**Background**

A company that inspects harbour walls, fish-farm nets and reservoir intakes sends divers down for jobs that need only a look and a small retrieval. It wants a tethered underwater drone that one person can launch by hand. It has a camera, a floodlight and a gripper, runs on its own battery, and is piloted from the bank or a small boat. The company will equip its crews and partner firms with 40 vehicles a year.

**Goals**

- Work at 100 m depth, sealed to IP68.
- Run for 2 hours at a mean 100 W from a 14.8 V supply.
- Move ahead, sideways and vertically, turn on the spot, and hold station in a 0.5 m/s current.
- Float level and right itself, in fresh water and in the sea.
- Send 1080p video, with a view that tilts 40° up and down and 1,000 lm of light.
- Grip objects up to 60 mm across with 50 N at the jaw tips, in the camera's view, and carry 1 kg (weighed in water).
- Let a crew change a thruster without soldering.

**Constraints**

- Mass in air: 12 kg at most.
- Fit a case of 650 x 500 x 450 mm inside, with jaws open and tether plugged in.
- Stand unaided on a deck heeled 10°.
- Use the company's tethers: 7.6 mm cable with one conductor pair, whose bulkhead socket has an M16 x 1.5 thread. The tether lifts the vehicle or hauls it free: 1,000 N at the socket, along the plug's line or straight aft.
- Cost: €6,000 a vehicle in parts and labour.
- The maker is a small precision machine shop with two assemblers. There is no budget for moulds or other tooling dedicated to one part.

**Design reasoning**

**What the brief means in numbers**

- 100 m of water is about 1.0 MPa on every sealed wall.
- 100 W for 2 h is 200 Wh.
- The tether's 1,000 N must reach the frame without loading a seal or a conductor.
- Between fresh water and the sea, about 10.75 litres of displacement gain 10.75 x 25 g = 269 g of lift.

**Staying upright and fitting the case**

1. *Two sealed tubes, one above the other.* The electronics hull (114.3 mm) lies at 246 mm height and the battery pod (88.9 mm) at 119 mm, with foam on top. Weight low and lift high right the vehicle without power. I estimate 40 mm between the centres of buoyancy and mass. One long tube would save two end caps. But the hull with its dome is 309 mm long, the battery adds 141, the open jaws reach 119 ahead and the tether plug 116 behind. That makes 685 mm, over the case's 650. Side-by-side tubes would lose the low battery.

2. *Ballast in plates.* Four stainless plates on the skid weigh 68 g each in water, 272 g in all. They go on for the sea and come off for fresh water. Three more under the port deck and a trim float to starboard balance the gripper.

**Thrust without a pitch drive**

3. *Six thrusters.* Four level ones toed in at 45° give surge, sway and yaw; two upright ones give heave and roll. Three thrusters could not drive ahead, sideways, vertically and in yaw independently. Eight would also drive pitch, but cost two more motors and controllers.

4. *Direct drive, flooded.* Each motor gives 0.35 N m lasting and 0.5 N m peak at 3,000 rpm, or 0.5 x 314 = 157 W. I estimate 49 N of thrust, so four at full power would give 4 x 49 x cos 45° = 139 N of surge; the battery's 40 A limit keeps it below that. There is no reducer and no shaft seal. The shaft runs in two acetal bushes wetted by the water. Their flanges take the thrust at 49 N / 75 mm² = 0.65 MPa, which is hard work for acetal at this speed.

5. *Surge is limited by pitch.* The level thrusters stand about 50 mm above the centre of drag. At 15° the righting moment is 10.9 x 9.81 x 0.04 x sin 15° = 1.1 N m, which balances 22 N. The controller eases off there, but only thrust that deepens the pitch. At 0.5 m/s, the full 427 x 379 mm front with a drag coefficient of 1 needs 20 N.

**Keeping 1 MPa out**

6. *Short aluminium 6061 tubes, bored all over.* The hull's wall is 2 mm: 1.0 x 57.15 / 2 = 29 MPa of hoop stress. Buckling matters more. For 230 mm between ends, the short-tube formula gives about 3.8 MPa. Each end of hull and pod has two O-rings squeezed by a fifth. The mouth is 1 mm wider than the seat, so the rings pass the lock-screw holes uncut.

7. *Plain ports.* Cables enter through M10 penetrators in 10.2 mm holes, drawn up by a nut inside, so no cable is twisted. The bought dome is rated at exactly 100 m.

**Carrying the tether's pull**

8. *Anchor, hull, frames.* An 8 mm aluminium plate holds the socket. In an aft haul the pull acts 81 mm off the hull's axis, and the two near M3 screws take about 780 N each. The worst lock screw takes about 750 N and bears on the tube's mouth at 750 / (3 x 1.9) = 132 MPa. Turned collars beside each frame carry the pull, and keys carry the twist.

9. *HDPE frames and decks.* HDPE does not corrode, needs no coating and is nearly weightless in water; aluminium plate would need both finish and float. The price is flex: I estimate that full thrust tilts a thruster 4 to 5°. The frames' horns and the arches may see 12 to 20 MPa under the tether load, which needs a proof test.

**Jaws where the camera looks**

10. *The gripper lies 45° across the bow, 10° nose up.* Its tips close about 20° to port of the camera and 23° below it. Pointing straight ahead beside the lamp, it would sit at least 47 + 27.5 = 74.5 mm off centre, about 30° to the side, which the camera's tilt cannot correct.

11. *Screw and links.* 50 N at the outermost tip, 102 mm ahead of the pivot, is 5.1 N m a jaw. The link's lever is 22.4 mm, so each side needs 228 N and the rod 408 N. An M10 x 1.5 screw with friction of 0.15 turns that into 0.42 N m; the gear motor gives 0.6. A 6902 bearing takes the thrust. The screw's 3° lead locks itself, so holding takes no current. A clutch slips at 0.7 N m and absorbs the rotor's momentum.

12. *Camera tilt.* A 9 g camera needs about 0.001 N m; a micro servo gives 0.06 N m lasting. It sits in the dry hull and needs no seal.

**Power and leads**

13. *One 15.6 Ah pack:* 231 Wh. Six thrusters at 13 A would draw 78 A, so the controller throttles them together at 40 A behind a 60 A fuse.

14. *Leads between units unplug.* Sleeved bullets on each motor core pass port and nut, so a thruster changes without solder. Leads are tied to the decks and the rear frame, clear of the propellers. With the rear frame's ties undone, loops let the pod cap draw out 110 mm and the rear flange 90 mm. A power-line modem carries the video on the tether's single pair.

**Making 40 a year without moulds**

- Nylon powder printing (PA12): shell, float cover, ducts, propellers, arches, tray. One mould at, say, €8,000 would add €200 to each of a year's vehicles. Printing also allows hollow duct walls, which need vents at their high points.
- Turning and milling: tubes, caps and gripper, with seal seats bored to size.
- Routed sheet: HDPE frames and decks, with relieved corners where a square part seats. The foam is milled from slab.
- Laser cutting: skid, anchor, keys, links and ballast. Skid and anchor are then bent.
- Bought: motors, controllers, battery, computer, modem, camera, servo, dome, glass, clutch, penetrators, seals and fasteners.

**Assembly and service**

1. Build thrusters and gripper; fit them to the decks.
2. Build the pod with lamp and battery, leaving its cap off.
3. Thread the leads through the rear cap, wire the tray, and slide the hull tube over it.
4. Slide the pod into the front frame, clamp the rear frame on it, and add the skid.
5. Drop in the keys, lay the hull on, slide in the decks, and screw down the arches.
6. Mate the pod's plugs, close the cap, and test hull and pod under vacuum.
7. Fit shell, foam and cover; trim in a tank.

**Check against the brief**

- Depth 100 m, IP68: to be tested. The tubes have margin; the dome has none, so a proof test beyond 100 m needs one with a deeper rating.
- 2 h at 100 W, 14.8 V: met with a new pack, 231 / 100 = 2.3 h. Below 200 / 231 = 87% of its capacity, through age or cold, it falls short; its capacity in cold water has to be measured.
- Directions of motion: met. Pitch is not driven.
- 0.5 m/s current: not met bow-on. 22 N against 20 N is a thin margin. The tether's drag, 0.5 x 1,000 x 0.5² x 1.2 x 0.0076 = 1.1 N for each metre across the stream, pulls above the level thrusters and does not dip the bow. But a tether that leads upward lifts the stern, 210 mm behind the upright thrusters, and 2 x 50 / 210 = 0.5 N of that uses the margin up. The pilot therefore turns the vehicle broadside, and the controller holds that heading by the compass. There the upright thrusters check the roll and pitch no longer limits the thrust; the 545 x 379 mm side needs about 26 N, and the tether's share is to be tested.
- Level and self-righting in both waters: to be tested in the trim tank.
- 1080p video: the bought camera takes it, but whether the modem carries it over the tether's full length is to be tested. Tilt: met, 45° each way.
- 1,000 lm: to be tested; about 1,150 lm estimated.
- 60 mm objects: met, 69 mm opening.
- 50 N: to be tested; about 65 N estimated at the outermost tip, closed, before link friction.
- Jaws in view: to be tested. With the camera tilted down they lie about 20° to the side, so it depends on the lens.
- 1 kg payload: not met. It hangs 208 mm ahead of the upright thrusters that carry it and dips the bow by about atan(1 x 208 / (10.9 x 40)) = 25.5°, past the 15° at which surge ahead is eased off, so a full load may have to come home on the tether. The pilot backs home instead, which the controller's limit allows: 22 N astern lifts the bow with 1.1 of the load's 1 x 9.81 x 0.208 = 2.0 N m and leaves a dip of about 12°, but the camera then looks away from the course. Neither this nor the broadside hold has been tried yet, and no vehicle should be delivered before both have worked in the water. Both needs stay open: the buyer has yet to be asked whether going astern and broadside will do. If not, the vehicle needs a pitch drive or a longer righting arm, over 208 / (10.9 x tan 15°) = 71 mm for the load.
- Thruster change without solder: met.
- 12 kg: to be tested on the scales. My sum with wiring and ballast is 10.9 kg.
- Case: met, about 545 x 427 x 379 mm.
- 10° heel: to be tested; tipping estimated at 14°.
- Tether fit: met, a 16.5 mm hole for the M16 x 1.5 socket. Tether load of 1,000 N: to be tested, chiefly in frames and arches.
- €6,000: not costed; parts and labour have to be added up before release. Printing without moulds, sheet frames and the hobby servo serve it.
- Bush wear at full thrust: to be tested. 0.65 MPa x 1.26 m/s = 0.8 MPa m/s, where dry acetal bears about 0.1; unless the maker's limit in water covers that, the flanges need thrust washers of a bearing plastic rated for it in water, which aren't in the model yet.

design.py (build123d, millimetres) builds the pieces and their assembly, and ends with product, the parts list, where each made piece names the folder of its shop programs. Its other words: bodies: what moves as one, the first standing still; joins: how the copies of a body hold; joints: a tree, each at 0 in the pose drawn; stops: copies that meet at the end of a range; loops: pins that close a linkage; couples: gears, screws, belts and cables; cables: drawn only; order: each copy with the way it comes from, and how far; show: about six seconds of the product at work; yearly: how many are made in a year; spec: the ratings, loads, sizes and flows of such a product; drives: what moves each axis; tools: tool points with their payload; balances: it walks, flies, swims or balances. Part 1 of 4:

FILE: design.py
"""Tethered inspection ROV with six thrusters, a tilting camera, a floodlight and a two-jaw gripper. The bow is -y, port is +x."""

import math
from functools import cache

from build123d import *


# Threads and seals
PITCH = {2: 0.4, 3: 0.5, 4: 0.7, 5: 0.8, 10: 1.5}
CLEAR = {3: 3.4, 4: 4.5, 5: 5.5}
PILOT = {2.2: 1.7, 2.9: 2.3}  # for tapping screws
INSERT_LENGTH = {3: 5, 4: 8}
CORD, GROOVE_WIDTH, GROOVE_DEPTH = 2, 2.65, 1.6  # O-rings are squeezed by a fifth
PLUG_PLAY, LOCK_IN = 0.1, 4.5  # a cap's spigot in its tube; lock screws from the tube's end
MOUTH, MOUTH_L = 1, 7.5  # a tube's mouth is wider than its seat, so that an O-ring passes the lock holes uncut
SEAT_RAMP, PRY_GAP = 10, 2  # from a tube's seat to its bore; the slots in which a screwdriver prises a cap off its tube
PORT_HOLE, PORT_L, SHORT_PORT_L, PORT_NUT_T = 10.2, 16, 10, 4  # M10 x 1.5 fittings pass plain holes and are drawn up by a nut inside
WASHER_T, DECK_WASHER_T = {3: 0.8, 4: 0.8, 5: 1}, 1

# Frame
DECK_Z, DECK_T, DECK_IN, DECK_OUT = 202, 8, 50, 84
DECK_TOP = DECK_Z + DECK_T
FRAME_T, FRAME_Y, FRAME_LEAD = 10, (-56, 115), 0.6
ARCH_W, ARCH_OUT, ARCH_FOOT, ARCH_BOLT_X, ARCH_WELL_D = 14, 80, 39, 72, 10.5
LINER_T, LINER_SQUEEZE, LINER_ARC = 5, 1, 130
HULL_COLLAR_D, HULL_COLLAR_W, HULL_COLLAR_GAP = 119, 3, FRAME_T + 1  # a collar of the hull on either side of each frame takes the tether's pull
HULL_KEY, HULL_KEY_LUG, HULL_KEY_PLAY = (27, 8, 8), 4, 0.3  # a key straddles each frame and lies in both its collars: it takes the tether's twist
ROUTER_RELIEF = 3.2  # in the corners of the key's notch
HORN_X, HORN_Z, HORN_PLAY = 58, 220, 0.2  # the frames' horns rise through the decks and take the hull's side load
DOWEL_Z, DOWEL_HOLE, BOLT_HOLE, BOLT_HOLE_L = DECK_Z - 25, 10.2, 6, 37  # for M5 cross dowels, 10 x 10
CLAMP_Z, CLAMP_GAP, CLAMP_EAR, FOOT_X = 60, 3.5, 34, (48, 64)
SKID_W, SKID_T, SKID_R, SKID_Y = 144, 2, 2, (-89, -1)
SKID_NOSE, SKID_NOSE_ANGLE, SKID_NOSE_W, SKID_BOLT_Z = 47, 53, 134, (16, 36)
LEAD_TIES, LEAD_TIE_SPAN, LEAD_TIE_W = [(69, 68, 0), (100, 117, 90)], 16, 2.5  # x, y and turn of the ties that keep the leads from the propellers
DECK_TIE, FRAME_TIE = (69, 40, 0), (45, 176)  # the gripper's lead under the deck; it and the pod's leads behind the rear frame, at x and z
THRUSTER_LEAD_D, BATTERY_LEAD_D, SMALL_LEAD_D, LAMP_LEAD_D, PROBE_LEAD_D, BEND = 5, 5.5, 4, 3, 1.5, 3.3  # a bend's radius is in diameters
BALLAST, BALLAST_PITCH = (30, 56, 6), 28  # 68 g a plate in water
COUNTER_PLATES, COUNTER_AT = 3, (128, 101)  # the gripper's counterweight, set once at the works
SEA_PLATES, SEA_AT = 4, (-4, -20)  # on the skid, under the centre of mass; they all come off for fresh water
COUNTER_BOLTS = [(COUNTER_AT[0], COUNTER_AT[1] + side * BALLAST_PITCH / 2) for side in (-1, 1)]
SEA_STUDS, STUD_L = [(SEA_AT[0] + side * BALLAST_PITCH / 2, SEA_AT[1]) for side in (-1, 1)], 35

# Shell and float
SHELL_T, FLOAT_Z, FLOOR_T = 2.5, 323, 4
SHELL_STATIONS = (-180, -162, -140, -110, -60, 0, 75, 130, 170, 195, 215)  # y; the heights run from amidships to either end
SHELL_ROWS = {0: (338, 337, 335, 332, 323, 303), 45: (338, 337, 335, 331, 323, 305), 90: (336, 335, 333, 329, 322, 310),
              130: (333, 332, 327, 320, 309, 295), 170: (329, 328, 321, 310, 296, 280), 210: (322, 320, 314, 299, 284, 268)}  # x: heights
SHELL_PLAN = [(28, -174, 60), (80, -164, 100), (156, -163, 45), (200, -112, 45), (200, 124, 30), (160, 164, 50)]  # port half, with corner radii
INTAKE_D, INTAKE_Z = 102, 285  # the collars end clear of the level ducts' tails, which swing toward them in reverse thrust
COVER, COVER_WALL, COVER_CORNER, COVER_EDGE, NOTCH_R = (194, 324, 55), 2, 13, 8, 57
COVER_SCREWS = [(x, y) for y in (*FRAME_Y, -FRAME_Y[0], -FRAME_Y[1]) for x in (-41, 41)]
COVER_VENTS = [(x, y) for y in (-112, 112) for x in (-68, 68)]
WELL_D, WELL_FLOOR = 9, 4
CORE_STEP, CORE_WELL_D, TRIM_X, TRIM_Y, TRIM_DEPTH = 5, 14, 36, -82, 46  # the foam is cut away to port until the vehicle floats level
TRIM_FLOAT_X, TRIM_FLOAT_Y, TRIM_FLOAT_T = (-102, -48), (-46, 105), 34  # under the shell, over the gripper's side
RIB_Y, RIB_T, RIB_X, RIB_Z = 67, 3, (45, 100, 194), 305  # the vehicle is carried by its wings
WING_VENTS, WING_VENT_D = [(x, y) for x in (-102, 102) for y in (-76, -58, 58, 76)], 6  # at the top of the rooms under the wings
CHEEK_X, CHEEK_Y, CHEEK_Z, CHEEK_R = 82, -98, 236, 61
BAND_W, BAND_T, BAND_END = 59, 1, 5

# Thrusters: the axis is z, the nose points to +z, the pad to +x
DUCT_R, DUCT_BORE, DUCT_LIP, DUCT_TAIL, DUCT_SKIN = 48.5, 39, 22, -28, 1.5
PAD_HEIGHT, PAD_Z, PAD_PITCH = 52, -8, 19
THRUSTER_X, THRUSTER_Y, TOE_IN = 156, 103, 45
LIFT_X, LIFT_Z = 137, 244
BODY_R, BASE_Z, NOSE_TIP, NOSE_SCREW_R = 20, (11, 21), 62, 13
ARM_T, ARM_END, ARM_SCREW_Z, ARM_SEAT = 6, 43, 12, 46
NOSE_SEAM_Z, NOSE_SEAM = 36, (0.8, 0.4)
LEAD_R, LEAD_Z, LEAD_SLOT = 11, 25, 6  # the stator's potted lead passes a slot that is open to the rim
STATOR_D, STATOR_BORE, STATOR_Z, TUBE_END = 28, 12, -7, -10
ROTOR_D, ROTOR_BORE, ROTOR_Z, ROTOR_BACK = 35, 32, (-14, 9), -19
SHAFT_D, SHAFT_END, BUSH_D, END_PLAY = 5, 30, 7, 0.2
SHAFT_FITS, ROTOR_FACE = (SHAFT_D + 0.03, SHAFT_D - 0.04), TUBE_END - 1 - END_PLAY  # pressed and running
COLLAR_D, COLLAR_L, COLLAR_Z = 12, 7, BASE_Z[1] + 1 + END_PLAY
PROP_R, PROP_PITCH, PROP_FLOOR, PROP_SCREW_R = 38, 90, 3, 9.5
VENT_D, DUCT_VENT_R = 3, 45.3  # they let the air out of the duct's wall and the nose cone
BRACKET_T, BRACKET_BOLTS = 6, [(66, -9), (66, 9)]

HULL_Z, HULL_Y, HULL_D, HULL_BORE, HULL_SEAT = 246, (-82, 148), 114.3, 110.3, 109.5
FLANGE_D, FLANGE_T, FLANGE_BORE, FLANGE_SPIGOT, FLANGE_GROOVES = 120, 10, 90, 24, (-12.5, -19)
BOLT_R, FACE_SEAL_D = 55, 96
DOME_R, DOME_WALL, DOME_RIM, DOME_RIM_T, DOME_RISE, RING_T, RING_GAP = 46, 4, 104, 5, 7, 8, 0.2
CAP_T, CAP_SPIGOT, HULL_SEAT_L = 6, 5, FLANGE_SPIGOT + 7  # the tray's front ring rests in the seat
FLANGE_RELIEF_D, FLANGE_RELIEF_Z, HULL_LOCKS = 100, (-1, 5), (0, 120, 180, 300)  # at the stern the lock screws lie 30 degrees over and under the level
TETHER_RISE, TETHER_AFT = 30, 20
PORT_RINGS = (34, 14)  # a slotted 14 mm box spanner fits round each fitting
PORTS = {**{name: (PORT_RINGS[0], 36 * k) for k, name in enumerate(("port front", "lamp", "depth", "switch", "vent", "starboard front", "starboard lift", "starboard rear", "port rear", "port lift"))},
         **{name: (PORT_RINGS[1], 45 + 90 * k) for k, name in enumerate(("gripper", "tether", "battery plus", "battery minus"))}}  # radius, angle up from +x
POST_R, POST_ANGLES, POST_L = 41, (54, 126, 234, 306), 30
ANCHOR_T, ANCHOR_R, ANCHOR_W, ANCHOR_FOOT, ANCHOR_EYE, ANCHOR_EYE_R, ANCHOR_EYE_D = 8, 12, 68, (44, 56), 16, 17, 16.5
ANCHOR_BOLTS, ANCHOR_HORN = (-90, -30, 30, 90), 8
HULL_KEYWAY_R = HULL_D / 2 + 0.2  # the keyways' floor, just clear of the tube's wall
HULL_KEY_Z = HULL_Z - HULL_KEYWAY_R - HULL_KEY_PLAY
CAMERA_Y = HULL_Y[0] - FLANGE_T - DOME_RISE
CAP_Y = HULL_Y[1] + FLANGE_T

# Electronics tray: its origin lies on the hull's axis
TRAY_W, TRAY_T, TRAY_Y, BOSS_TOP, BOARD_T = 88, 3, (-56, CAP_Y - CAP_SPIGOT - POST_L), 7.5, 1.6
CONTROL_BOARD, CONTROL_Y, POWER_BOARD, POWER_Y, BOARD_EDGE = (76, 76), 77, (76, 66), 80, 4.5
COMPUTER_Y, COMPUTER_HOLES = -7, [(x, y) for x in (-24.5, 24.5) for y in (-39, 19)]
MODEM_Y, MODEM_HOLES = -10, [(-14, -26), (14, 26)]
ESC, ESC_PLACES = (16, 27, 6), [(x, y) for x in (33, -33) for y in (-34, -2, 30)]
CONTROL_SOCKETS = {"power": (-21, 31), "gripper": (-7, 31), "lamp": (7, 31), "depth": (21, 31), "computer": (-17, -32), "servo": (3, -32), "leak": (19, -32),
                   "compass": (18, -18), "amps": (33, 15)}
SIGNAL_SOCKETS = [(x, y) for x in (33, -33) for y in (-18, -7, 4)]
POWER_SOCKETS = {"battery plus": (7, 26), "battery minus": (-7, 26), "switch": (21, 27), "control": (-21, 27), "amps": (31, 17)}
ESC_SOCKETS, TERMINAL_HOLE = [(x, -23) for x in (-5, -14, -23, 5, 14, 23)], 4.3  # the battery's terminals take M4 screws
MOTOR_PLUG, MOTOR_PLUG_PITCH, MOTOR_CORE_D, LEAD_PLUG, PLUG_Y = (5.5, 24), 6, 2.2, (8, 13, 4.5), 84  # a sleeved bullet on each core passes port and nut
MOTOR_PLUGS, TETHER_PLUG_Z = {"front": (34, -27), "lift": (24, -34), "rear": (11, -41)}, -31  # x and z, under the power board
TRAY_RING_T, PROBE, PROBE_LIFT = 4, (12, 7, 3), 0.75  # a leak probe's sponge ends so far above the tube's seat
COMPASS, COMPASS_Z = (14, 10, 2.4), 47.5  # on the front ring, far from the heavy currents
SERVO_X, SERVO_ARM_T, SERVO_HOLES, SPLINE_HOLE = 23, 8, (-19.2, 8.6), 4.7
CAMERA_FACE, CAMERA_HOLES = 10, [(-8.5, -8.5), (8.5, 8.5)]

# Battery and lamp pod: a 3-inch tube, turned and bored all over
POD_Z, POD_Y, POD_D, POD_BORE, POD_SEAT, POD_SPIGOT, POD_GROOVES = 119, (-90, 150), 88.9, 85, 83.5, 24, (-12.5, -19)
POD_SEAT_L, POD_CAP_D, POD_CAP_BORE, POD_FLOOR = POD_SPIGOT + 8, 94, 76, 2  # the skirts of the battery's cups rest in the seats
LAMP_D, LAMP_THREAD, LAMP_FACE, LAMP_FLOOR, LAMP_SEAL_D, LAMP_MOUTH = 94, 88, 18, 6, 71, 68
GLASS_D, GLASS_T, BEZEL_Z = 78, 8, (5.5, 30)
LAMP_RELIEF, BEZEL_RELIEF = (5, 8), (LAMP_FACE - 1.5, LAMP_FACE + 2)  # where the M88 x 1.5 threads run out
LAMP_BOARD_D, LAMP_SCREW_R, LAMP_WIRE_D, LED_R, LAMP_PADS = 54, 22.5, 6, 16, [(0, 6), (0, 24)]
LAMP_PAD_T, LAMP_PAD_SQUEEZE = 0.5, 0.1
POD_PLAY, POD_CAP_T, POD_PORTS = 0.4, 6, {"battery minus": (20, 342), "battery plus": (20, 198), "lamp": (20, 54), "vent": (20, 126), "charge": (20, 270)}
BATTERY_D, BATTERY_L, CUP_HOLE, CUP_WALL, CUP_PLAY, LAMP_LEAD_R = 74, 141, 64, 2.5, 0.3, 39.3
BATTERY_Y = POD_Y[0] + POD_SPIGOT + 10  # the battery lies well forward, and the leads' service loops behind it
CUP_SKIRTS = (BATTERY_Y - POD_Y[0] - POD_SPIGOT - CUP_PLAY, POD_Y[1] - POD_SPIGOT - BATTERY_Y - BATTERY_L - CUP_PLAY)  # front and rear
CUP_NOTCH = (8, 2)  # in the cap's spigot; a lug of the rear cup lies in it, and keeps the leak probe at the bottom
FUSE, CHARGE_FUSE, CHARGE_DIODE, PACK_PAD = (44, 14, 12), (16, 12, 6), (18, 12, 5), (40, 32, 2)  # on a foam pad on the battery's end
FUSE_AT, CHARGE_FUSE_AT, CHARGE_DIODE_AT = (0, -8), (-11, 9), (10, 9)  # x to port and y down
BATTERY_PLUG, CHARGE_PLUG = (8, 30), (10, 20, 5)  # the battery's sleeved bullets pass port and nut
POD_LOOPS = {  # each loop's corners before they are rounded, with z aft of the battery: up to its plug, and on from there
    "battery plus": ([(3, -45, 14), (-27, -3, 20), (-26, 54, -13)], [(57, -38, 64), (-16, -26, 35)]),
    "battery minus": ([(35, 25, 30), (34, -28, 15)], [(-38, -16, 34), (-27, 14, 44), (-7, 19, 35)]),
    "charge": ([(35, 2, 3), (13, -35, 53)], [(-45, 48, -1), (8, 29, 24)]),
    "lamp": ([(0, -LAMP_LEAD_R, 26), (-22, 28, 49), (-31, -11, 7)], [(29, 34, 43), (25, -14, 12)])}

# Gripper: x runs along it from the seal plate's face, z is up
GRIP_AT, GRIP_YAW, GRIP_PITCH = (-67, -113, 159), -45, 10
GRIP_D, GRIP_BORE, GRIP_SEAT, GRIP_TUBE, GRIP_END, SEAL_PLATE_T = 55, 50, 50.5, (-184, -8), -192, 4
GRIP_GROOVES, GRIP_SPIGOT, GRIP_BOSS, CARRIER_BORE, CARRIER_SCREW_R = (-171, -21), -38, -50, 35, 21
PLATE_SCREWS = [(22, a) for a in (25, 155, 205, 335)]
CAP_PILOT, HEAD_PILOT, PILOT_PLAY, HEAD_BORE = (26, 1.5), (18, 2), 0.04, 12.3  # the seal plate's pilots keep the rod's two guides in line
SEAL_FLOOR, GRIP_CAP_WALL, NUT_D = -SEAL_PLATE_T - CAP_PILOT[1] - 6, 4, 17  # the nut passes the bore circlip while that is closed
BUSH_SEAT, BEARING_X, NUT_X, MOTOR_X = -26, (-46, -39), (-62.5, -35), -83.5
CLUTCH_HUB_D, CLUTCH_D, CLUTCH_X, CLUTCH_SCREW_X = 18, 28, (-80, -70.5, -63), -74.5  # it slips when the jaws meet hard work at speed
CLUTCH_TORQUE, DOG_W, DOG_SLOT = 0.7, 4, (4.2, 3)  # N m; the clutch's two dogs lie in a slot across the nut's tail
ROD_D, ROD_TAIL, ROD_THREAD, STROKE, KEY_X, KEY_D = 12, (-59, -34), 10, 13.5, 38, 5
KEY_L, KEY_HOLE, NUT_SEAT = 12, KEY_D - 0.03, 15.01  # the pin is pressed in flush; k5 for the bearing
ROD_FIT, ROD_TIP, KEYWAY_DEPTH, KEYWAY_PLAY = ROD_D - 0.05, 70, 4, 0.1
PIVOT_BORE, PIVOT_HEAD_D, HEAD_SINK_D, JAW_PLAY, LINK_HOLE = 6.1, 10.5, 9.2, 0.2, 5.1
HEAD_H, HEAD_BASE, HEAD_SCREW_Y, HEAD_SLOT_X, PIVOT, PIVOT_L = 29, 12, 19, 54, (68, 27), 25
HEAD_MOUNT, HEAD_MOUNT_DEPTH, GRIP_SEAM_X, GRIP_SEAM = (6, 18), 6, -22, (0.6, 0.3)  # two M4 holes in the head's foot take a sensor or a tool
JAW_T, JAW_PIN, ROD_PIN_X, LINK_T, TONGUE_T, LINK_PLAY = 15, (86, 11), 64, 2, 5.5, 0.1
JAW_OUTLINE = [(57, 17, 10), (57, 35, 10), (96, 44, 8), (157, 16, 2), (170, -7, 1), (160, -9, 1), (143, 1, 10), (115, 11, 30), (98, 9, 10), (87, 3.5, 6), (79, 7, 5), (76, 17, 4)]
JAW_WINDOW = [(80, 29, 2.2), (98, 37, 2.2), (142, 16, 2.2), (97, 19, 2.2)]
JAW_BITE, JAW_TIP_T = ((143, 1), (160, -9)), 7
LINK_PIN_D, LINK_PIN_L, LINK_PIN_TAIL, LINK_PIN_RELIEF, LINK_PIN_HEAD = 5.03, (10, 14), 8, 1.1, 3  # pressed into a reamed 5 hole
LINK_L = math.dist(JAW_PIN, (ROD_PIN_X, 0))
LINK_Z = (TONGUE_T / 2 + LINK_PLAY / 2, TONGUE_T / 2 + LINK_T + 1.5 * LINK_PLAY)  # inner and outer pair
SADDLE_X, SADDLE_SCREWS = (-110, -34), [(-88, -97), (-119, -99), (-101, -78)]
SADDLE_CHEEKS, SADDLE_WRAP = [(-110, -94), (-60.5, -47)], 52  # they grip the tube's top beside the ties, so many degrees each way
SADDLE_TIE = (-104, 36, 18)  # under a lug of the saddle the gripper's lead is tied
TIES = {"Black tie": (4.8, (-43, -90)), "Grey tie": (7.6, (-66,))}  # width, places
LASH_X, TIE_GROOVE = -80, 0.6  # the ties lie in grooves, so that the gripper cannot slide
DRIVER, DRIVER_X, SHELF_Z = (50, 16), -112, (18.4, 19.9)  # the motor's board lies on a shelf of the carrier
BRIDGE_AT = (-8, -1.5)  # the bridge's heat goes through a soft pad into the motor's can
DRIVER_PADS = {"VSW": (-22, 4.5), "GND": (-22, 0), "SIGNAL": (-22, -4.5), "MOTOR_A": (-18, 1), "MOTOR_B": (-18, -5.2)}


def sin(degrees):
    return math.sin(math.radians(degrees))


def cos(degrees):
    return math.cos(math.radians(degrees))


def polar(radius, angle):
    return radius * cos(angle), radius * sin(angle)


def at(origin, z_dir, x_dir=None):
    return Plane(origin, x_dir=x_dir, z_dir=z_dir).location


def radial(radius, angle, z):
    """A place on a cylinder about z, facing outward."""
    return at((*polar(radius, angle), z), (*polar(1, angle), 0), (0, 0, 1))


def along_y(y, z, way, clock=0):
    """A place on a fore-and-aft axis, with its x turned up from port by clock."""
    return at((0, y, z), (0, way, 0), (cos(clock), 0, sin(clock)))


def in_line(start, end):
    """A place midway between two points, with its y toward the second and its x square to z."""
    along = Vector(end) - Vector(start)
    across = along.cross(Vector(0, 0, 1))
    return at(Vector(start) + along / 2, across.cross(along), across)


def flipped(points):
    return [(-x, *rest) for x, *rest in reversed(points)]


def outline(points, plane=Plane.XY):
    """A polygon; a third number rounds its corner."""
    with BuildSketch(plane) as sketch:
        Polygon(*[p[:2] for p in points], align=None)
        for x, y, radius in (p for p in points if len(p) > 2):
            fillet(sketch.vertices().sort_by_distance((x, y, 0))[0], radius)
    return sketch.sketch


def half_section(points):
    """(diameter, z) corners of a turned piece."""
    return outline([(d / 2, z) for d, z in points], Plane.XZ)


def seal_groove(spigot, seat, z):
    """Corners of an O-ring's groove, toward +z."""
    floor = seat - 2 * GROOVE_DEPTH
    return [(spigot, z - GROOVE_WIDTH / 2), (floor, z - GROOVE_WIDTH / 2), (floor, z + GROOVE_WIDTH / 2), (spigot, z + GROOVE_WIDTH / 2)]


def plug(seat, end, grooves, shoulder=0):
    """Corners of a sealed spigot, from its lead-in at end up to its shoulder."""
    d = seat - PLUG_PLAY
    return [(d - 1, end), (d, end + 1), *[p for z in sorted(grooves) for p in seal_groove(d, seat, z)],
            (d, shoulder - MOUTH_L - 0.5), (d + MOUTH, shoulder - MOUTH_L + 0.5), (d + MOUTH, shoulder)]


def bore(d, depth):
    Cylinder(d / 2, depth, align=(Align.CENTER, Align.CENTER, Align.MAX), mode=Mode.SUBTRACT)


def post(d, height):
    Cylinder(d / 2, height, align=(Align.CENTER, Align.CENTER, Align.MIN))


def tapped(size, depth):
    bore(size, depth)
    bore(size - PITCH[size], depth + 3 * PITCH[size])


def block(x, y, z, mode=Mode.ADD):
    with Locations((min(x), min(y), min(z))):
        Box(abs(x[1] - x[0]), abs(y[1] - y[0]), abs(z[1] - z[0]), align=Align.MIN, mode=mode)


def board_holes(size):
    return [(i * (size[0] / 2 - BOARD_EDGE), j * (size[1] / 2 - BOARD_EDGE)) for i in (-1, 1) for j in (-1, 1)]


# Where the units stand
FLIP = Rot(180, 0, 0)
THRUSTERS = {}  # name: place, and the turn of the stator base that brings the cable out toward the hull
for end, fore in (("front", -1), ("rear", 1)):
    for name, side in (("port", 1), ("starboard", -1)):
        nose = (-side * sin(TOE_IN), fore * cos(TOE_IN), 0)
        THRUSTERS[f"{name} {end}"] = (at((side * THRUSTER_X, fore * THRUSTER_Y, DECK_TOP + PAD_HEIGHT), nose, (0, 0, -1)), -90 * side * (fore < 0))
for name, side in (("port", 1), ("starboard", -1)):
    THRUSTERS[f"{name} lift"] = (at((side * LIFT_X, 0, LIFT_Z), (0, 0, 1), (-side, 0, 0)), 0)
RIGHT_HANDED = ("port front", "port rear", "port lift")  # the two sides turn against each other, so no motor torque is left about the undriven pitch axis
PAD_HOLES = [at((PAD_HEIGHT, i * PAD_PITCH / 2, PAD_Z + j * PAD_PITCH / 2), (1, 0, 0), (0, 0, 1)) for i in (-1, 1) for j in (-1, 1)]
ARM_ANGLES, BOLT_ANGLES, LOCK_ANGLES = (45, 135, 225, 315), range(30, 360, 60), (60, 180, 300)
BOW, STERN = along_y(HULL_Y[0], HULL_Z, -1), along_y(HULL_Y[1], HULL_Z, 1, 180 - TETHER_RISE)
CAP, TRAY = along_y(CAP_Y, HULL_Z, 1), Pos(0, 0, HULL_Z)
ANCHOR = STERN * Pos(0, 0, FLANGE_T + CAP_T)
ANCHOR_BEND = 90 + TETHER_AFT
ANCHOR_TAB = Pos(ANCHOR_FOOT[1], 0, ANCHOR_R + ANCHOR_T) * Rot(0, -ANCHOR_BEND, 0) * Pos(0, 0, -ANCHOR_R - ANCHOR_T)
TETHER = ANCHOR * ANCHOR_TAB * Pos(ANCHOR_EYE, 0, 0) * FLIP
SERVO = at((SERVO_X, CAMERA_Y, HULL_Z), (-1, 0, 0), (0, -1, 0))
CRADLE = Pos(0, CAMERA_Y, HULL_Z)
LAMP, POD_CAP = along_y(POD_Y[0], POD_Z, -1), along_y(POD_Y[1], POD_Z, 1)
GRIP = Pos(GRIP_AT) * Rot(0, 0, GRIP_YAW) * Rot(0, -GRIP_PITCH, 0)
GRIP_AXIS = GRIP * at((0, 0, 0), (1, 0, 0), (0, 0, 1))  # for its turned pieces, whose z is the gripper's x


# Shell and float


def shell_loft(drop, thickness):
    """The winged shell's crown, lowered by drop."""
    rows = [(-x, z) for x, z in reversed(SHELL_ROWS.items()) if x] + list(SHELL_ROWS.items())
    sections = []
    for x, heights in rows:
        top = [Vector(x, y, z - drop) for y, z in zip(SHELL_STATIONS, heights[:0:-1] + heights)]
        under = [p - Vector(0, 0, thickness) for p in top]
        curves = [Edge.make_spline(points, parameters=list(SHELL_STATIONS)) for points in (top, under)]
        sections.append(Wire([*curves, Edge.make_line(top[0], under[0]), Edge.make_line(top[-1], under[-1])]))
    return Solid.make_loft(sections)


def make_shell():
    intakes = [(-LIFT_X, 0), (LIFT_X, 0)]
    with BuildPart() as walls:  # the intakes' collars, the rim of the float's bed and the wings' ribs
        with BuildSketch(Plane.XY.offset(INTAKE_Z)):
            with Locations(*intakes):
                Circle(INTAKE_D / 2 + SHELL_T)
        extrude(amount=80)
        for side in (-1, 1):
            block((side * (COVER[0] / 2 - 2), side * (COVER[0] / 2 + 3)), (-145, 152), (FLOAT_Z - FLOOR_T, 350))
        with BuildSketch(Plane.XY.offset(FLOAT_Z - FLOOR_T)):
            with Locations(*intakes):
                Circle(NOTCH_R + 1)
            Rectangle(COVER[0] + 4, COVER[1], mode=Mode.INTERSECT)
        extrude(amount=30)
        bed, (inboard, root, tip) = FLOAT_Z - FLOOR_T, RIB_X
        rib = [(inboard, bed), (root, RIB_Z), (tip, bed - 1), (tip, 350), (inboard, 350)]
        for corners in (rib, flipped(rib)):
            for y in (-RIB_Y, RIB_Y):
                extrude(outline(corners, Plane.XZ.offset(y)), RIB_T / 2, both=True)
        add(shell_loft(SHELL_T / 2, 90), mode=Mode.INTERSECT)
    with BuildPart() as shell:
        extrude(outline(SHELL_PLAN + flipped(SHELL_PLAN), Plane.XY.offset(260)), 90)
        add(shell_loft(0, SHELL_T), mode=Mode.INTERSECT)
        add(walls.part)
        with BuildSketch(Plane.XY.offset(FLOAT_Z - FLOOR_T)):  # the float's bed
            RectangleRounded(COVER[0], COVER[1] - 4, COVER_CORNER)
        extrude(amount=FLOOR_T + 1)
        with BuildSketch(Plane.XY.offset(FLOAT_Z)):
            Rectangle(COVER[0] + 1, COVER[1] + 40)
            with Locations(*intakes):
                Circle(NOTCH_R - 0.5, mode=Mode.SUBTRACT)
        extrude(amount=30, mode=Mode.SUBTRACT)
        with Locations(*[(x, y, 360) for x, y in intakes]):
            bore(INTAKE_D, 100)
        with BuildSketch(Plane.XY.offset(FLOAT_Z)):  # drains
            with Locations((0, -86), (0, 0), (0, 86)):
                RectangleRounded(56, 74, 10)
            with GridLocations(136, 214, 2, 2):
                RectangleRounded(30, 62, 10)
        extrude(amount=-FLOOR_T, mode=Mode.SUBTRACT)
        with Locations(*[(x, y, FLOAT_Z + 30) for x, y in WING_VENTS]):
            bore(WING_VENT_D, 28)
        with BuildSketch(Plane.XZ.offset(-CHEEK_Y)):  # the cheeks beside the dome's ring
            cheek = [(CHEEK_X, FLOAT_Z), (CHEEK_X, CHEEK_Z, 8), (CHEEK_R, CHEEK_Z, 2), (CHEEK_R, HULL_Z)]
            add(outline(cheek + flipped(cheek)))
            with Locations((0, HULL_Z)):
                Circle(CHEEK_R, mode=Mode.SUBTRACT)
        extrude(amount=-SHELL_T)
        for x, y in COVER_SCREWS:
            with Locations((x, y, FLOAT_Z)):
                if y in FRAME_Y:
                    bore(CLEAR[4], FLOOR_T)
                else:
                    Cylinder(5.5, 14, align=(Align.CENTER, Align.CENTER, Align.MAX))
                    bore(5, 14)
    return shell.part


def float_plan(inset, z):
    with BuildSketch(Plane.XY.offset(z)) as plan:
        RectangleRounded(COVER[0] - 2 * inset, COVER[1] - 2 * inset, COVER_CORNER - inset)
        with Locations((-LIFT_X, 0), (LIFT_X, 0)):
            Circle(NOTCH_R + inset, mode=Mode.SUBTRACT)
        fillet([v for v in plan.vertices() if abs(v.Y) < NOTCH_R + inset], COVER_CORNER - inset)
    return plan.sketch


def make_float_cover():
    with BuildPart() as room:
        extrude(float_plan(COVER_WALL, 0), COVER[2] - COVER_WALL)
        fillet(room.edges().group_by(Axis.Z)[-1], COVER_EDGE - COVER_WALL)
    with BuildPart() as cover:
        extrude(float_plan(0, 0), COVER[2])
        fillet(cover.edges().group_by(Axis.Z)[-1], COVER_EDGE)
        add(room.part, mode=Mode.SUBTRACT)
        with Locations(*COVER_SCREWS):
            post(WELL_D + 2 * COVER_WALL, COVER[2] - 1)
            with Locations((0, 0, COVER[2])):
                bore(WELL_D, COVER[2] - WELL_FLOOR)
                bore(CLEAR[4], COVER[2])
        with Locations(*[(x, y, COVER[2]) for x, y in COVER_VENTS]):
            bore(5, COVER_WALL)
    return cover.part


def make_float_core():
    inset, height = COVER_WALL + 0.5, COVER[2] - COVER_WALL - 0.3
    with BuildPart() as core:
        extrude(float_plan(inset, 0), height - CORE_STEP)
        extrude(float_plan(inset + 4, 0), height)
        extrude(outline([(TRIM_X, TRIM_Y, 10), (120, TRIM_Y), (120, 180), (TRIM_X, 180)], Plane.XY.offset(height - TRIM_DEPTH)), height, mode=Mode.SUBTRACT)
        with Locations(*[(x, y, height) for x, y in COVER_SCREWS + COVER_VENTS]):
            bore(CORE_WELL_D, height)
    return core.part


def make_trim_float():
    (outer, inner), (front, back) = TRIM_FLOAT_X, TRIM_FLOAT_Y
    with BuildPart() as slab:
        with BuildSketch():
            add(outline([(outer, front, 3), (inner, front, 3), (inner, back, 3), (outer, back, 3)]))
            with Locations((-LIFT_X, 0)):
                Circle(INTAKE_D / 2 + SHELL_T + 1, mode=Mode.SUBTRACT)
        extrude(amount=-TRIM_FLOAT_T)
        block(TRIM_FLOAT_X, (RIB_Y - RIB_T, RIB_Y + RIB_T), (RIB_Z - FLOAT_Z + FLOOR_T - 1, 0), Mode.SUBTRACT)
    return slab.part


def make_band():
    with BuildPart() as band:
        with BuildSketch(Plane.YZ):
            for grow, mode in ((BAND_T, Mode.ADD), (0, Mode.SUBTRACT)):
                RectangleRounded(COVER[1] + 2 * grow, 2 * (COVER[2] + grow), COVER_EDGE + grow, mode=mode)
            with Locations((0, BAND_END)):
                Rectangle(400, 200, align=(Align.CENTER, Align.MAX), mode=Mode.SUBTRACT)
        extrude(amount=BAND_W / 2, both=True)
    return band.part


# Frame: the plates lie flat, with y as the height above the skid's underside


def deck_holes():
    """Centres and diameters of the holes in the port deck; the other is the same piece turned over."""
    pads = [(THRUSTERS[name][0] * hole).position for name in ("port front", "port rear") for hole in PAD_HOLES]
    ties = [Vector(x, y) + Vector(polar(side * LEAD_TIE_SPAN / 2, turn)) for x, y, turn in LEAD_TIES + [DECK_TIE] for side in (-1, 1)]
    return ([(p.X, p.Y, CLEAR[3]) for p in pads + ties] + [(x, y, CLEAR[5]) for x, y in [(ARCH_BOLT_X, y) for y in FRAME_Y] + COUNTER_BOLTS]
            + [(abs(x), y, CLEAR[4]) for x, y in BRACKET_BOLTS + SADDLE_SCREWS])


def make_deck():
    tip = [(186, -97, 6), (160, -121, 12), (110, -133, 40)]
    front_root = [(DECK_OUT, -20, 50), (112, -52, 50), (147, -56, 30)]  # it carries thruster and gripper past the frame's notch, and skirts the lift thruster's wash
    rear_root = [(DECK_OUT, 54, 12), (114, 72, 30), (166, 76, 12)]
    rear_arm = rear_root + [(x, -y, r) for x, y, r in tip]
    with BuildPart() as deck:
        extrude(outline([(DECK_IN, -90, 10), (DECK_IN, 130, 6), (DECK_OUT, 130), *rear_arm[::-1], *front_root, *tip, (72, -116, 20)]), DECK_T)
        with BuildSketch():
            with Locations(*[(DECK_IN, y) for y in FRAME_Y]):  # notches for the frames' horns
                SlotCenterPoint((0, 0), (HORN_X + 2.5 - DECK_IN, 0), FRAME_T + 2 * HORN_PLAY)
        extrude(amount=DECK_T, mode=Mode.SUBTRACT)
        for x, y, d in deck_holes():
            with Locations((x, y, DECK_T)):
                bore(d, DECK_T)
    return deck.part


def horns():
    """Corners of a frame's top edge, from starboard to port."""
    port = [(HORN_X, HORN_Z, 2), (HORN_X, DECK_Z, 3.2)]
    return flipped(port) + port


def key_notch():
    """The notch for the hull's key, from its floor up into the seat, with relieved corners."""
    half, floor, inset = (HULL_KEY[2] + HULL_KEY_PLAY) / 2, HULL_KEY_Z - HULL_KEY[1], ROUTER_RELIEF / 3
    with BuildSketch() as notch:
        with Locations((0, floor)):
            Rectangle(2 * half, HULL_KEY[1] + 5, align=(Align.CENTER, Align.MIN))
        with Locations((inset - half, floor + inset), (half - inset, floor + inset)):
            Circle(ROUTER_RELIEF / 2)
    return notch.sketch


def hull_seat():
    """Cuts the hull's seat between a frame's horns, the key's notch, and the holes for the arch's screws and their cross dowels."""
    with Locations((0, HULL_Z, FRAME_T / 2)):
        bore(HULL_D, FRAME_T)
    extrude(key_notch(), FRAME_T / 2, both=True, mode=Mode.SUBTRACT)
    for side in (-1, 1):
        with Locations((side * ARCH_BOLT_X, DOWEL_Z, FRAME_T / 2)):
            bore(DOWEL_HOLE, FRAME_T)
        with Locations(at((side * ARCH_BOLT_X, DECK_Z, 0), (0, 1, 0))):
            bore(BOLT_HOLE, BOLT_HOLE_L)


def pod_seat(d):
    with Locations((0, POD_Z, FRAME_T / 2)):
        CounterSinkHole(d / 2, d / 2 + FRAME_LEAD, FRAME_T, counter_sink_angle=90)


def make_front_frame():
    cheek = SKID_W / 2 - SKID_T
    foot = [(cheek, 46), (cheek, SKID_T + 3), (cheek - 3, SKID_T)]
    port = [(DECK_OUT + 16, DECK_Z, 3), (104, 160, 20), (cheek + 2, 52), *foot]
    starboard = [(-82, 47.5, 2), (-110, 104, 6), (-120, 112, 2), (-100, 114, 20), (-80, 123, 20), (-74, 150, 20), (-DECK_OUT - 1, 174, 15), (-DECK_OUT - 1, DECK_Z, 1)]
    with BuildPart() as frame:
        extrude(outline(port + flipped(foot)[:-1] + [(-cheek, 47.5, 3.3)] + starboard + horns()), FRAME_T / 2, both=True)
        for window in ([(59, 158, 3.5), (78, 158, 3.5), (63, 96, 3.5), (56, 110, 3.5)], [(-87, 107, 3.5), (-70, 113, 3.5), (-78, 78, 3.5)],
                       [(-58, 89, 3.5), (-39, 88, 3.5), (-51, 112, 3.5), (-60, 112, 3.5)]):
            extrude(outline(window), FRAME_T / 2, both=True, mode=Mode.SUBTRACT)
        hull_seat()
        pod_seat(POD_D + POD_PLAY)
        with Locations(*[at((side * cheek, z, 0), (side, 0, 0)) for side in (-1, 1) for z in SKID_BOLT_Z]):
            tapped(5, 16)
    return frame.part


def make_rear_frame():
    """The pod's seat is a slit collar; under it two legs stand level with the skid."""
    heel, toe = FOOT_X
    port = [(DECK_OUT + 1, DECK_Z, 1), (DECK_OUT + 1, 168, 8), (57, 152, 20), (57, 94, 25), (CLAMP_EAR, CLAMP_Z + 12, 6), (CLAMP_EAR, CLAMP_Z - 10, 8),
            (toe, 7, 3), (toe, 0, 2), (heel, 0, 2), (16, CLAMP_Z - 12, 6)]
    with BuildPart() as frame:
        extrude(outline(port + flipped(port) + horns()), FRAME_T / 2, both=True)
        hull_seat()
        pod_seat(POD_D)
        block((-CLAMP_GAP / 2, CLAMP_GAP / 2), (0, POD_Z), (-FRAME_T, FRAME_T), Mode.SUBTRACT)
        with Locations(at((CLAMP_EAR, CLAMP_Z, 0), (1, 0, 0))):
            bore(CLEAR[5], 2 * CLAMP_EAR)
        with Locations(*[(side * FRAME_TIE[0], FRAME_TIE[1], FRAME_T / 2) for side in (-1, 1)]):
            with GridLocations(LEAD_TIE_SPAN, 0, 2, 1):
                bore(CLEAR[3], FRAME_T)
    return frame.part


def make_hull_arch():
    inside, foot, top = HULL_D / 2 + LINER_T - LINER_SQUEEZE, DECK_TOP - HULL_Z, FLOAT_Z - FLOOR_T - HULL_Z
    port = [(49, top, 2), (ARCH_OUT, 22, 30), (ARCH_OUT, foot)]
    with BuildPart() as arch:
        extrude(outline(port + flipped(port)), ARCH_W / 2, both=True)
        with BuildSketch():
            Circle(inside)
            Rectangle(2 * (HORN_X + HORN_PLAY), 50, align=(Align.CENTER, Align.MAX))
        extrude(amount=ARCH_W, both=True, mode=Mode.SUBTRACT)
        for side in (-1, 1):
            block((-HULL_COLLAR_D / 2 - 1, HULL_COLLAR_D / 2 + 1), (foot, 0), (side * FRAME_T / 2, side * ARCH_W), Mode.SUBTRACT)  # the legs pass between the hull's collars
            with Locations(at((side * ARCH_BOLT_X, foot + ARCH_FOOT, 0), (0, 1, 0))):
                bore(CLEAR[5], ARCH_FOOT)
            with Locations(at((side * ARCH_BOLT_X, top, 0), (0, 1, 0))):
                bore(ARCH_WELL_D, top - foot - ARCH_FOOT)
            with Locations(at((side * COVER_SCREWS[1][0], top, 0), (0, 1, 0))):
                bore(5, INSERT_LENGTH[4] + 3)
    return arch.part


def make_arch_liner():
    with BuildPart() as liner:
        with BuildSketch():
            Circle(HULL_D / 2 + LINER_T - LINER_SQUEEZE)
            Circle(HULL_D / 2 - LINER_SQUEEZE, mode=Mode.SUBTRACT)
            Polygon((0, 0), polar(200, 90 - LINER_ARC / 2), polar(200, 90 + LINER_ARC / 2), align=None, mode=Mode.INTERSECT)
        extrude(amount=FRAME_T / 2, both=True)
    return liner.part


def make_hull_key():
    """Its top edge is y = 0; its lugs hang before and behind the frame."""
    length, height, thickness = HULL_KEY
    with BuildPart() as key:
        with BuildSketch():
            RectangleRounded(length, height + HULL_KEY_LUG, 1, align=(Align.CENTER, Align.MAX))
            with Locations((0, -height)):
                Rectangle(FRAME_T + 2 * HULL_KEY_PLAY, HULL_KEY_LUG, align=(Align.CENTER, Align.MAX), mode=Mode.SUBTRACT)
        extrude(amount=thickness)
    return key.part


def skid_cheek():
    """(y, z) corners of a cheek, above its bend."""
    low = SKID_R + SKID_T
    return [(SKID_Y[1], low), (SKID_Y[1], 9, 2), (-46, 44, 4), (-64, 44, 1.5), (-65, 62, 4), (-92, 62, 6), (-90, 46, 2), (-123, 41, 1), (SKID_Y[0] - 4, low)]


def bent(radius, thickness, angle, leg, plane):
    """Section of a bend that rises from the origin toward +x, and the leg after it."""
    centre, outer = Vector(0, radius + thickness), radius + thickness
    on = lambda r, a: centre + Vector(r * sin(a), -r * cos(a))
    run = Vector(*polar(leg, angle))
    with BuildSketch(plane) as section:
        with BuildLine():
            for r in (radius, outer):
                ThreePointArc(on(r, 0), on(r, angle / 2), on(r, angle))
            Line(on(radius, 0), on(outer, 0))
            Polyline(on(radius, angle), *([on(radius, angle) + run, on(outer, angle) + run] if leg else []), on(outer, angle))
        make_face()
    return section.sketch


def make_skid():
    flat, middle = SKID_W / 2 - SKID_R - SKID_T, sum(SKID_Y) / 2
    with BuildPart() as skid:
        block((-flat, flat), SKID_Y, (0, SKID_T))
        extrude(bent(SKID_R, SKID_T, SKID_NOSE_ANGLE, SKID_NOSE, Plane((0, SKID_Y[0], 0), x_dir=(0, -1, 0), z_dir=(-1, 0, 0))), SKID_NOSE_W / 2, both=True)
        for side in (-1, 1):
            extrude(bent(SKID_R, SKID_T, 90, 0, Plane((side * flat, middle, 0), x_dir=(side, 0, 0), z_dir=(0, -side, 0))), SKID_Y[1] - middle, both=True)
            extrude(outline(skid_cheek(), Plane.YZ.offset(side * (SKID_W - SKID_T) / 2)), SKID_T / 2, both=True)
            with Locations(*[at((side * SKID_W / 2, FRAME_Y[0], z), (side, 0, 0)) for z in SKID_BOLT_Z]):
                bore(CLEAR[5], SKID_T)
        with Locations(*[(x, y, SKID_T) for x, y in SEA_STUDS]):  # for self-clinching M5 studs
            bore(5, SKID_T)
    return skid.part


def make_ballast():
    with BuildPart() as plate:
        with BuildSketch():
            RectangleRounded(*BALLAST[:2], 3)
            with GridLocations(0, BALLAST_PITCH, 1, 2):
                Circle(CLEAR[5] / 2, mode=Mode.SUBTRACT)
        extrude(amount=BALLAST[2])
    return plate.part


# Thruster


def duct_hollow():
    """The flooded room in the duct's wall, round the bosses for the motor's arms and the pad's inserts."""
    inner, outer = DUCT_BORE + DUCT_SKIN, DUCT_R - DUCT_SKIN
    with BuildPart() as room:
        revolve(outline([(inner, -21), (43.6, -21), (46.1, -9), (outer, 2), (outer, 18.5, 1.5), (43.4, 18.5, 1), (inner, 8)], Plane.XZ), Axis.Z)
        with Locations(*[radial(DUCT_R, angle, 16) for angle in ARM_ANGLES]):
            Box(21, 10, 24, mode=Mode.SUBTRACT)
        with Locations(*PAD_HOLES):
            bore(8, 16)
        with Locations(*[radial(inner + 1, angle, -15) for angle in (0, 90, 180, 270)]):
            Cylinder(2.5, 4, align=(Align.CENTER, Align.CENTER, Align.MAX))
        with Locations((0, 0, DUCT_LIP - 6)):
            with PolarLocations(DUCT_VENT_R, 4):
                post(VENT_D, 7)
    return room.part


def make_duct():
    with BuildPart() as duct:
        with BuildSketch(Plane.XZ):
            with BuildLine():
                throat = Line((DUCT_BORE, DUCT_TAIL + 6), (DUCT_BORE, 6))
                lip = Spline(throat @ 1, (41.5, 18), (45.5, DUCT_LIP), (DUCT_R, 16), tangents=((0, 1), (0, -1)))
                belt = Line(lip @ 1, (DUCT_R, 2))
                back = TangentArc(belt @ 1, (43, DUCT_TAIL), tangent=(0, -1))
                Polyline(back @ 1, (DUCT_BORE + 1.5, DUCT_TAIL), throat @ 0)
            make_face()
        revolve(axis=Axis.Z)
        with BuildSketch(Plane.YZ.offset(DUCT_BORE + 2)):  # mounting pad
            with Locations((0, PAD_Z)):
                RectangleRounded(PAD_PITCH + 9, PAD_PITCH + 9, 4.5)
        extrude(amount=PAD_HEIGHT - DUCT_BORE - 2)
        add(duct_hollow(), mode=Mode.SUBTRACT)
        with Locations(*PAD_HOLES):
            bore(4, INSERT_LENGTH[3] + 3)
        with BuildSketch(Plane.XZ):  # tail cone, hollow
            with BuildLine():
                Spline((BODY_R, -26), (15, -41), (0, -52), tangents=((0, -1), (-1, -0.5)))
                Line((0, -52), (0, -50))
                Spline((0, -50), (13.5, -40), (BODY_R - 1.8, -26), tangents=((1, 0.5), (0, 1)))
                Line((BODY_R - 1.8, -26), (BODY_R, -26))
            make_face()
        revolve(axis=Axis.Z)
        for angle in ARM_ANGLES:
            spoke = Plane.XZ.rotated((0, 0, angle))
            extrude(outline([(BODY_R - 1, -26.5), (DUCT_BORE + 1, -17), (DUCT_BORE + 2, -26), (BODY_R - 2, -34)], spoke), 1.3, both=True)
            extrude(outline([(DUCT_BORE - 1, ARM_SCREW_Z - 5), (ARM_END + 0.2, ARM_SCREW_Z - 5), (ARM_END + 0.2, 25), (DUCT_BORE - 1, 25)], spoke), ARM_T / 2 + 0.25, both=True, mode=Mode.SUBTRACT)
        with Locations(*[radial(DUCT_R + 1, angle, ARM_SCREW_Z) for angle in ARM_ANGLES]):
            bore(6.2, DUCT_R + 1 - ARM_SEAT)
            bore(3.2, 8)
    return duct.part

def make_stator_base():
    low, high = ARM_SCREW_Z - 5, ARM_SCREW_Z + 4.5
    with BuildPart() as base:
        tube = STATOR_BORE - 0.2
        revolve(half_section([(BUSH_D, TUBE_END), (tube - 1, TUBE_END), (tube, TUBE_END + 0.5), (tube, BASE_Z[0]), (2 * BODY_R, BASE_Z[0]), (2 * BODY_R, BASE_Z[1]), (BUSH_D, BASE_Z[1])]), Axis.Z)
        for angle in ARM_ANGLES:
            arm = [(BODY_R - 2, BASE_Z[0] + 1), (33, low + 1), (DUCT_BORE - 1, low), (ARM_END, low), (ARM_END, high), (DUCT_BORE - 1, high), (BODY_R - 2, BASE_Z[1] - 0.5)]
            extrude(outline(arm, Plane.XZ.rotated((0, 0, angle))), ARM_T / 2, both=True)
        with Locations(*[radial(ARM_END, angle, ARM_SCREW_Z) for angle in ARM_ANGLES]):
            bore(PILOT[2.9], 11)
        with Locations((0, -NOSE_SCREW_R, BASE_Z[1]), (0, NOSE_SCREW_R, BASE_Z[1])):
            bore(PILOT[2.9], 10)
        with BuildSketch(Plane.XY.offset(BASE_Z[0])):
            SlotCenterPoint((BODY_R, 0), (LEAD_R, 0), LEAD_SLOT)
        extrude(amount=BASE_Z[1] - BASE_Z[0], mode=Mode.SUBTRACT)
    return base.part


def make_nose_cone():
    foot = BASE_Z[1]
    with BuildPart() as cone:
        with BuildSketch(Plane.XZ):
            with BuildLine():
                side = Line((BODY_R, foot), (BODY_R, foot + 11))
                Spline(side @ 1, (14.5, 50), (0, NOSE_TIP), tangents=((0, 1), (-1, 0.35)))
                Line((0, NOSE_TIP), (0, NOSE_TIP - 3))
                Spline((0, NOSE_TIP - 3), (12.3, 48.5), (BODY_R - 2.5, foot + 11), tangents=((1, -0.35), (0, -1)))
                Polyline((BODY_R - 2.5, foot + 11), (BODY_R - 2.5, foot), side @ 0)
            make_face()
            with Locations((BODY_R, NOSE_SEAM_Z)):
                Rectangle(4 * NOSE_SEAM[1], NOSE_SEAM[0], mode=Mode.SUBTRACT)
        revolve(axis=Axis.Z)
        with Locations((0, -NOSE_SCREW_R, foot), (0, NOSE_SCREW_R, foot)):
            post(10, 19)
            Box(10, 7.6, 19, align=(Align.CENTER, Align.CENTER, Align.MIN))
            with Locations((0, 0, 40)):
                bore(6.2, 36)
                bore(3.2, 40)
        block((BODY_R - 4, BODY_R + 1), (-3.3, 3.3), (foot, LEAD_Z + 3.3), Mode.SUBTRACT)  # the cable's way out
        with Locations((0, 0, NOSE_TIP)):
            bore(VENT_D, 6)
        with Locations((0, 0, foot)):
            with PolarLocations(BODY_R - 1, 4, 45):
                Box(5, VENT_D, 2 * VENT_D, mode=Mode.SUBTRACT)
    return cone.part


def propeller(hand):
    """Three blades on a hub that slips over the rotor."""
    back = ROTOR_BACK - PROP_FLOOR
    with BuildPart() as blade:
        for radius, chord, thickness in ((15, 26, 4), (28, 36, 3), (40, 30, 2.2)):
            with BuildSketch(Plane((radius, 0, -5), x_dir=(0, 1, 0), z_dir=(1, 0, 0))):
                SlotOverall(chord, thickness, rotation=hand * math.degrees(math.atan2(PROP_PITCH, 2 * math.pi * radius)))
        loft()
        Cylinder(PROP_R, 60, mode=Mode.INTERSECT)
    with BuildPart() as prop:
        with Locations((0, 0, back)):
            post(2 * BODY_R, ROTOR_Z[1] - back)
        with PolarLocations(0, 3):
            add(blade.part)
        with Locations((0, 0, ROTOR_Z[1])):
            bore(ROTOR_D + 0.5, ROTOR_Z[1] - ROTOR_BACK)
        with Locations(*[(side * PROP_SCREW_R, 0, ROTOR_BACK) for side in (-1, 1)]):
            bore(CLEAR[3], PROP_FLOOR)
    return prop.part


def make_right_propeller():
    return propeller(1)


def make_left_propeller():
    return propeller(-1)


def make_rotor_base():
    face, spigot = ROTOR_FACE, ROTOR_BORE - 0.05
    with BuildPart() as base:
        revolve(half_section([(SHAFT_D, ROTOR_BACK), (ROTOR_D - 1, ROTOR_BACK), (ROTOR_D, ROTOR_BACK + 0.5), (ROTOR_D, ROTOR_Z[0]), (spigot, ROTOR_Z[0]),
                              (spigot, face - 0.4), (spigot - 0.8, face), (SHAFT_D, face)]), Axis.Z)
        with Locations(*[(side * PROP_SCREW_R, 0, face) for side in (-1, 1)]):
            bore(3, 10)
    return base.part


def make_thruster_shaft():
    (seat, run), step = SHAFT_FITS, ROTOR_FACE - 0.3
    with BuildPart() as shaft:
        revolve(half_section([(0, ROTOR_BACK), (seat - 0.8, ROTOR_BACK), (seat, ROTOR_BACK + 0.4), (seat, step), (run, step), (run, SHAFT_END - 0.4), (run - 0.8, SHAFT_END), (0, SHAFT_END)]), Axis.Z)
        block((-3, -2), (-3, 3), (COLLAR_Z + 1, SHAFT_END), Mode.SUBTRACT)  # flat for the collar's screw
    return shaft.part


def make_shaft_collar():
    with BuildPart() as collar:
        revolve(half_section([(SHAFT_D, 0), (COLLAR_D - 0.6, 0), (COLLAR_D, 0.3), (COLLAR_D, COLLAR_L - 0.3), (COLLAR_D - 0.6, COLLAR_L), (SHAFT_D, COLLAR_L)]), Axis.Z)
        with Locations(radial(COLLAR_D / 2, 180, COLLAR_L / 2)):
            bore(3, COLLAR_D / 2)
    return collar.part


def make_thruster_bracket():
    face, top = LIFT_X - PAD_HEIGHT, LIFT_Z + PAD_Z + 16 - DECK_TOP
    with BuildPart() as bracket:
        block((face - BRACKET_T, face), (-19, 19), (0, top))
        block((58, face), (-19, 19), (0, 11))
        for side in (-1, 1):
            extrude(outline([(60, 10), (face - 1, 10), (face - 1, top - 2), (face - BRACKET_T, top - 2)], Plane.XZ.offset(side * 17)), 2, both=True)
        with Locations(*[Pos(0, 0, -DECK_TOP) * THRUSTERS["port lift"][0] * hole * FLIP for hole in PAD_HOLES]):
            bore(CLEAR[3], BRACKET_T)
        with Locations(*[(x, y, 11) for x, y in BRACKET_BOLTS]):
            bore(5, 11)
    return bracket.part


# Hull


def tube(outside, inside, seat, length, seat_length, lock_angles):
    """A length of tube from z = 0, bored at both ends for a sealed cap, with holes for the lock screws."""
    with BuildPart() as pipe:
        end = [(inside, seat_length + SEAT_RAMP), (seat, seat_length), (seat, MOUTH_L + 1.5), (seat + MOUTH, MOUTH_L), (seat + MOUTH, 0.4), (seat + MOUTH + 0.8, 0), (outside, 0)]
        revolve(half_section(end + [(d, length - z) for d, z in reversed(end)]), Axis.Z)
        with Locations(*[radial(outside / 2 + 1, a, z) for z, angles in zip((LOCK_IN, length - LOCK_IN), lock_angles) for a in angles]):
            bore(CLEAR[3], 6)
    return pipe.part


def make_hull_tube():
    with BuildPart() as pipe:
        add(tube(HULL_D, HULL_BORE, HULL_SEAT, HULL_Y[1] - HULL_Y[0], HULL_SEAT_L, ([-a for a in HULL_LOCKS], [a - 180 + TETHER_RISE for a in HULL_LOCKS])))
        with BuildSketch(*[Plane.XY.offset(y - HULL_Y[0] + side * (HULL_COLLAR_GAP + HULL_COLLAR_W) / 2) for y in FRAME_Y for side in (-1, 1)]):  # collars
            Circle(HULL_COLLAR_D / 2)
            Circle(HULL_D / 2, mode=Mode.SUBTRACT)
            with Locations((0, HULL_KEYWAY_R)):  # their keyways, at the bottom
                Rectangle(HULL_KEY[2] + HULL_KEY_PLAY, 5, align=(Align.CENTER, Align.MIN), mode=Mode.SUBTRACT)
        extrude(amount=HULL_COLLAR_W / 2, both=True)
    return pipe.part


def face_groove(diameter, z):
    with BuildSketch(Plane.XY.offset(z)) as ring:
        Circle((diameter + GROOVE_WIDTH) / 2)
        Circle((diameter - GROOVE_WIDTH) / 2, mode=Mode.SUBTRACT)
    return ring.sketch


def lock_holes(seat, z, angles):
    with Locations(*[radial((seat + MOUTH) / 2, a, z) for a in angles]):
        tapped(3, 5.5)


def pry_edge(seat):
    return (seat + MOUTH) / 2 + 0.2


def pry_slots(seat):
    """Two opposed flats in a cap's shoulder, which bare the tube's end."""
    edge = pry_edge(seat)
    for side in (-1, 1):
        block((side * edge, side * (edge + 10)), (-40, 40), (0, PRY_GAP), Mode.SUBTRACT)


def make_hull_flange():
    low, high = FLANGE_RELIEF_Z
    with BuildPart() as flange:
        revolve(half_section([(102, -FLANGE_SPIGOT), *plug(HULL_SEAT, -FLANGE_SPIGOT, FLANGE_GROOVES), (FLANGE_D, 0), (FLANGE_D, FLANGE_T - 0.5), (FLANGE_D - 1, FLANGE_T),
                              (FLANGE_BORE + 0.6, FLANGE_T), (FLANGE_BORE, FLANGE_T - 0.3), (FLANGE_BORE, high), (FLANGE_RELIEF_D, high), (FLANGE_RELIEF_D, low), (FLANGE_BORE, low),
                              (FLANGE_BORE, -7.5), (102, -9.5)]), Axis.Z)
        extrude(face_groove(FACE_SEAL_D, FLANGE_T), -GROOVE_DEPTH, mode=Mode.SUBTRACT)
        with Locations(*[(*polar(BOLT_R, a), FLANGE_T) for a in BOLT_ANGLES]):
            tapped(3, 6.5)
        lock_holes(HULL_SEAT, -LOCK_IN, HULL_LOCKS)
        pry_slots(HULL_SEAT)
    return flange.part


def make_dome_ring():
    with BuildPart() as ring:
        rebate = DOME_RIM_T - RING_GAP
        revolve(half_section([(DOME_RIM + 0.4, 0), (FLANGE_D, 0), (FLANGE_D, RING_T - 0.4), (FLANGE_D - 0.8, RING_T), (2 * DOME_R + 3, RING_T), (2 * DOME_R + 1, RING_T - 1),
                              (2 * DOME_R + 1, rebate), (DOME_RIM + 0.4, rebate)]), Axis.Z)
        with Locations(*[(*polar(BOLT_R, a), RING_T) for a in BOLT_ANGLES]):
            bore(CLEAR[3], RING_T)
    return ring.part


def port_place(radius, angle, z):
    """A place on a stern cap, whose y points down."""
    return Pos(*polar(radius, -angle), z)


def make_rear_cap():
    spigot = FLANGE_BORE - 0.2
    with BuildPart() as cap:
        revolve(half_section([(0, -CAP_SPIGOT), (spigot - 1, -CAP_SPIGOT), (spigot, 0.5 - CAP_SPIGOT), (spigot, 0), (FLANGE_D, 0), (FLANGE_D, CAP_T - 0.4), (FLANGE_D - 0.8, CAP_T), (0, CAP_T)]), Axis.Z)
        with Locations(*[port_place(BOLT_R, a - TETHER_RISE, CAP_T) for a in BOLT_ANGLES]):
            bore(CLEAR[3], CAP_T)
        with Locations(*[port_place(*port, CAP_T) for port in PORTS.values()]):
            bore(PORT_HOLE, CAP_T + CAP_SPIGOT)
        with Locations(*[port_place(POST_R, a, -CAP_SPIGOT) * FLIP for a in POST_ANGLES]):
            tapped(3, 7)
    return cap.part


def anchor_tab():
    """Corners of the anchor's tab, from its bend outward."""
    return [(0, -ANCHOR_W / 2), (ANCHOR_EYE + ANCHOR_EYE_R, -11, 10), (ANCHOR_EYE + ANCHOR_EYE_R, 11, 10), (0, ANCHOR_W / 2)]


def anchor_foot():
    """A horseshoe round the ports; its horns take the tether's moment to the far screws."""
    inner, root = ANCHOR_FOOT
    with BuildSketch() as foot:
        Circle(FLANGE_D / 2)
        with Locations((root, 0)):
            Rectangle(root + ANCHOR_HORN, FLANGE_D, align=(Align.MAX, Align.CENTER), mode=Mode.INTERSECT)
            Rectangle(root, ANCHOR_W, align=(Align.MAX, Align.CENTER))
        Circle(inner, mode=Mode.SUBTRACT)
        fillet(foot.vertices().group_by(Axis.X)[0], 3)
    return foot.sketch


def make_tether_anchor():
    with BuildPart() as anchor:
        extrude(anchor_foot(), ANCHOR_T, dir=(0, 0, 1))
        extrude(bent(ANCHOR_R, ANCHOR_T, ANCHOR_BEND, 0, Plane.XZ.shift_origin((ANCHOR_FOOT[1], 0, 0))), ANCHOR_W / 2, both=True)
        extrude(outline(anchor_tab(), Plane(ANCHOR_TAB)), ANCHOR_T, dir=Plane(ANCHOR_TAB).z_dir)
        with Locations(ANCHOR_TAB * Pos(ANCHOR_EYE, 0, ANCHOR_T)):  # for the socket's M16 x 1.5 thread
            bore(ANCHOR_EYE_D, ANCHOR_T)
        with Locations(*[(*polar(BOLT_R, a), ANCHOR_T) for a in ANCHOR_BOLTS]):
            bore(CLEAR[3], ANCHOR_T)
    return anchor.part
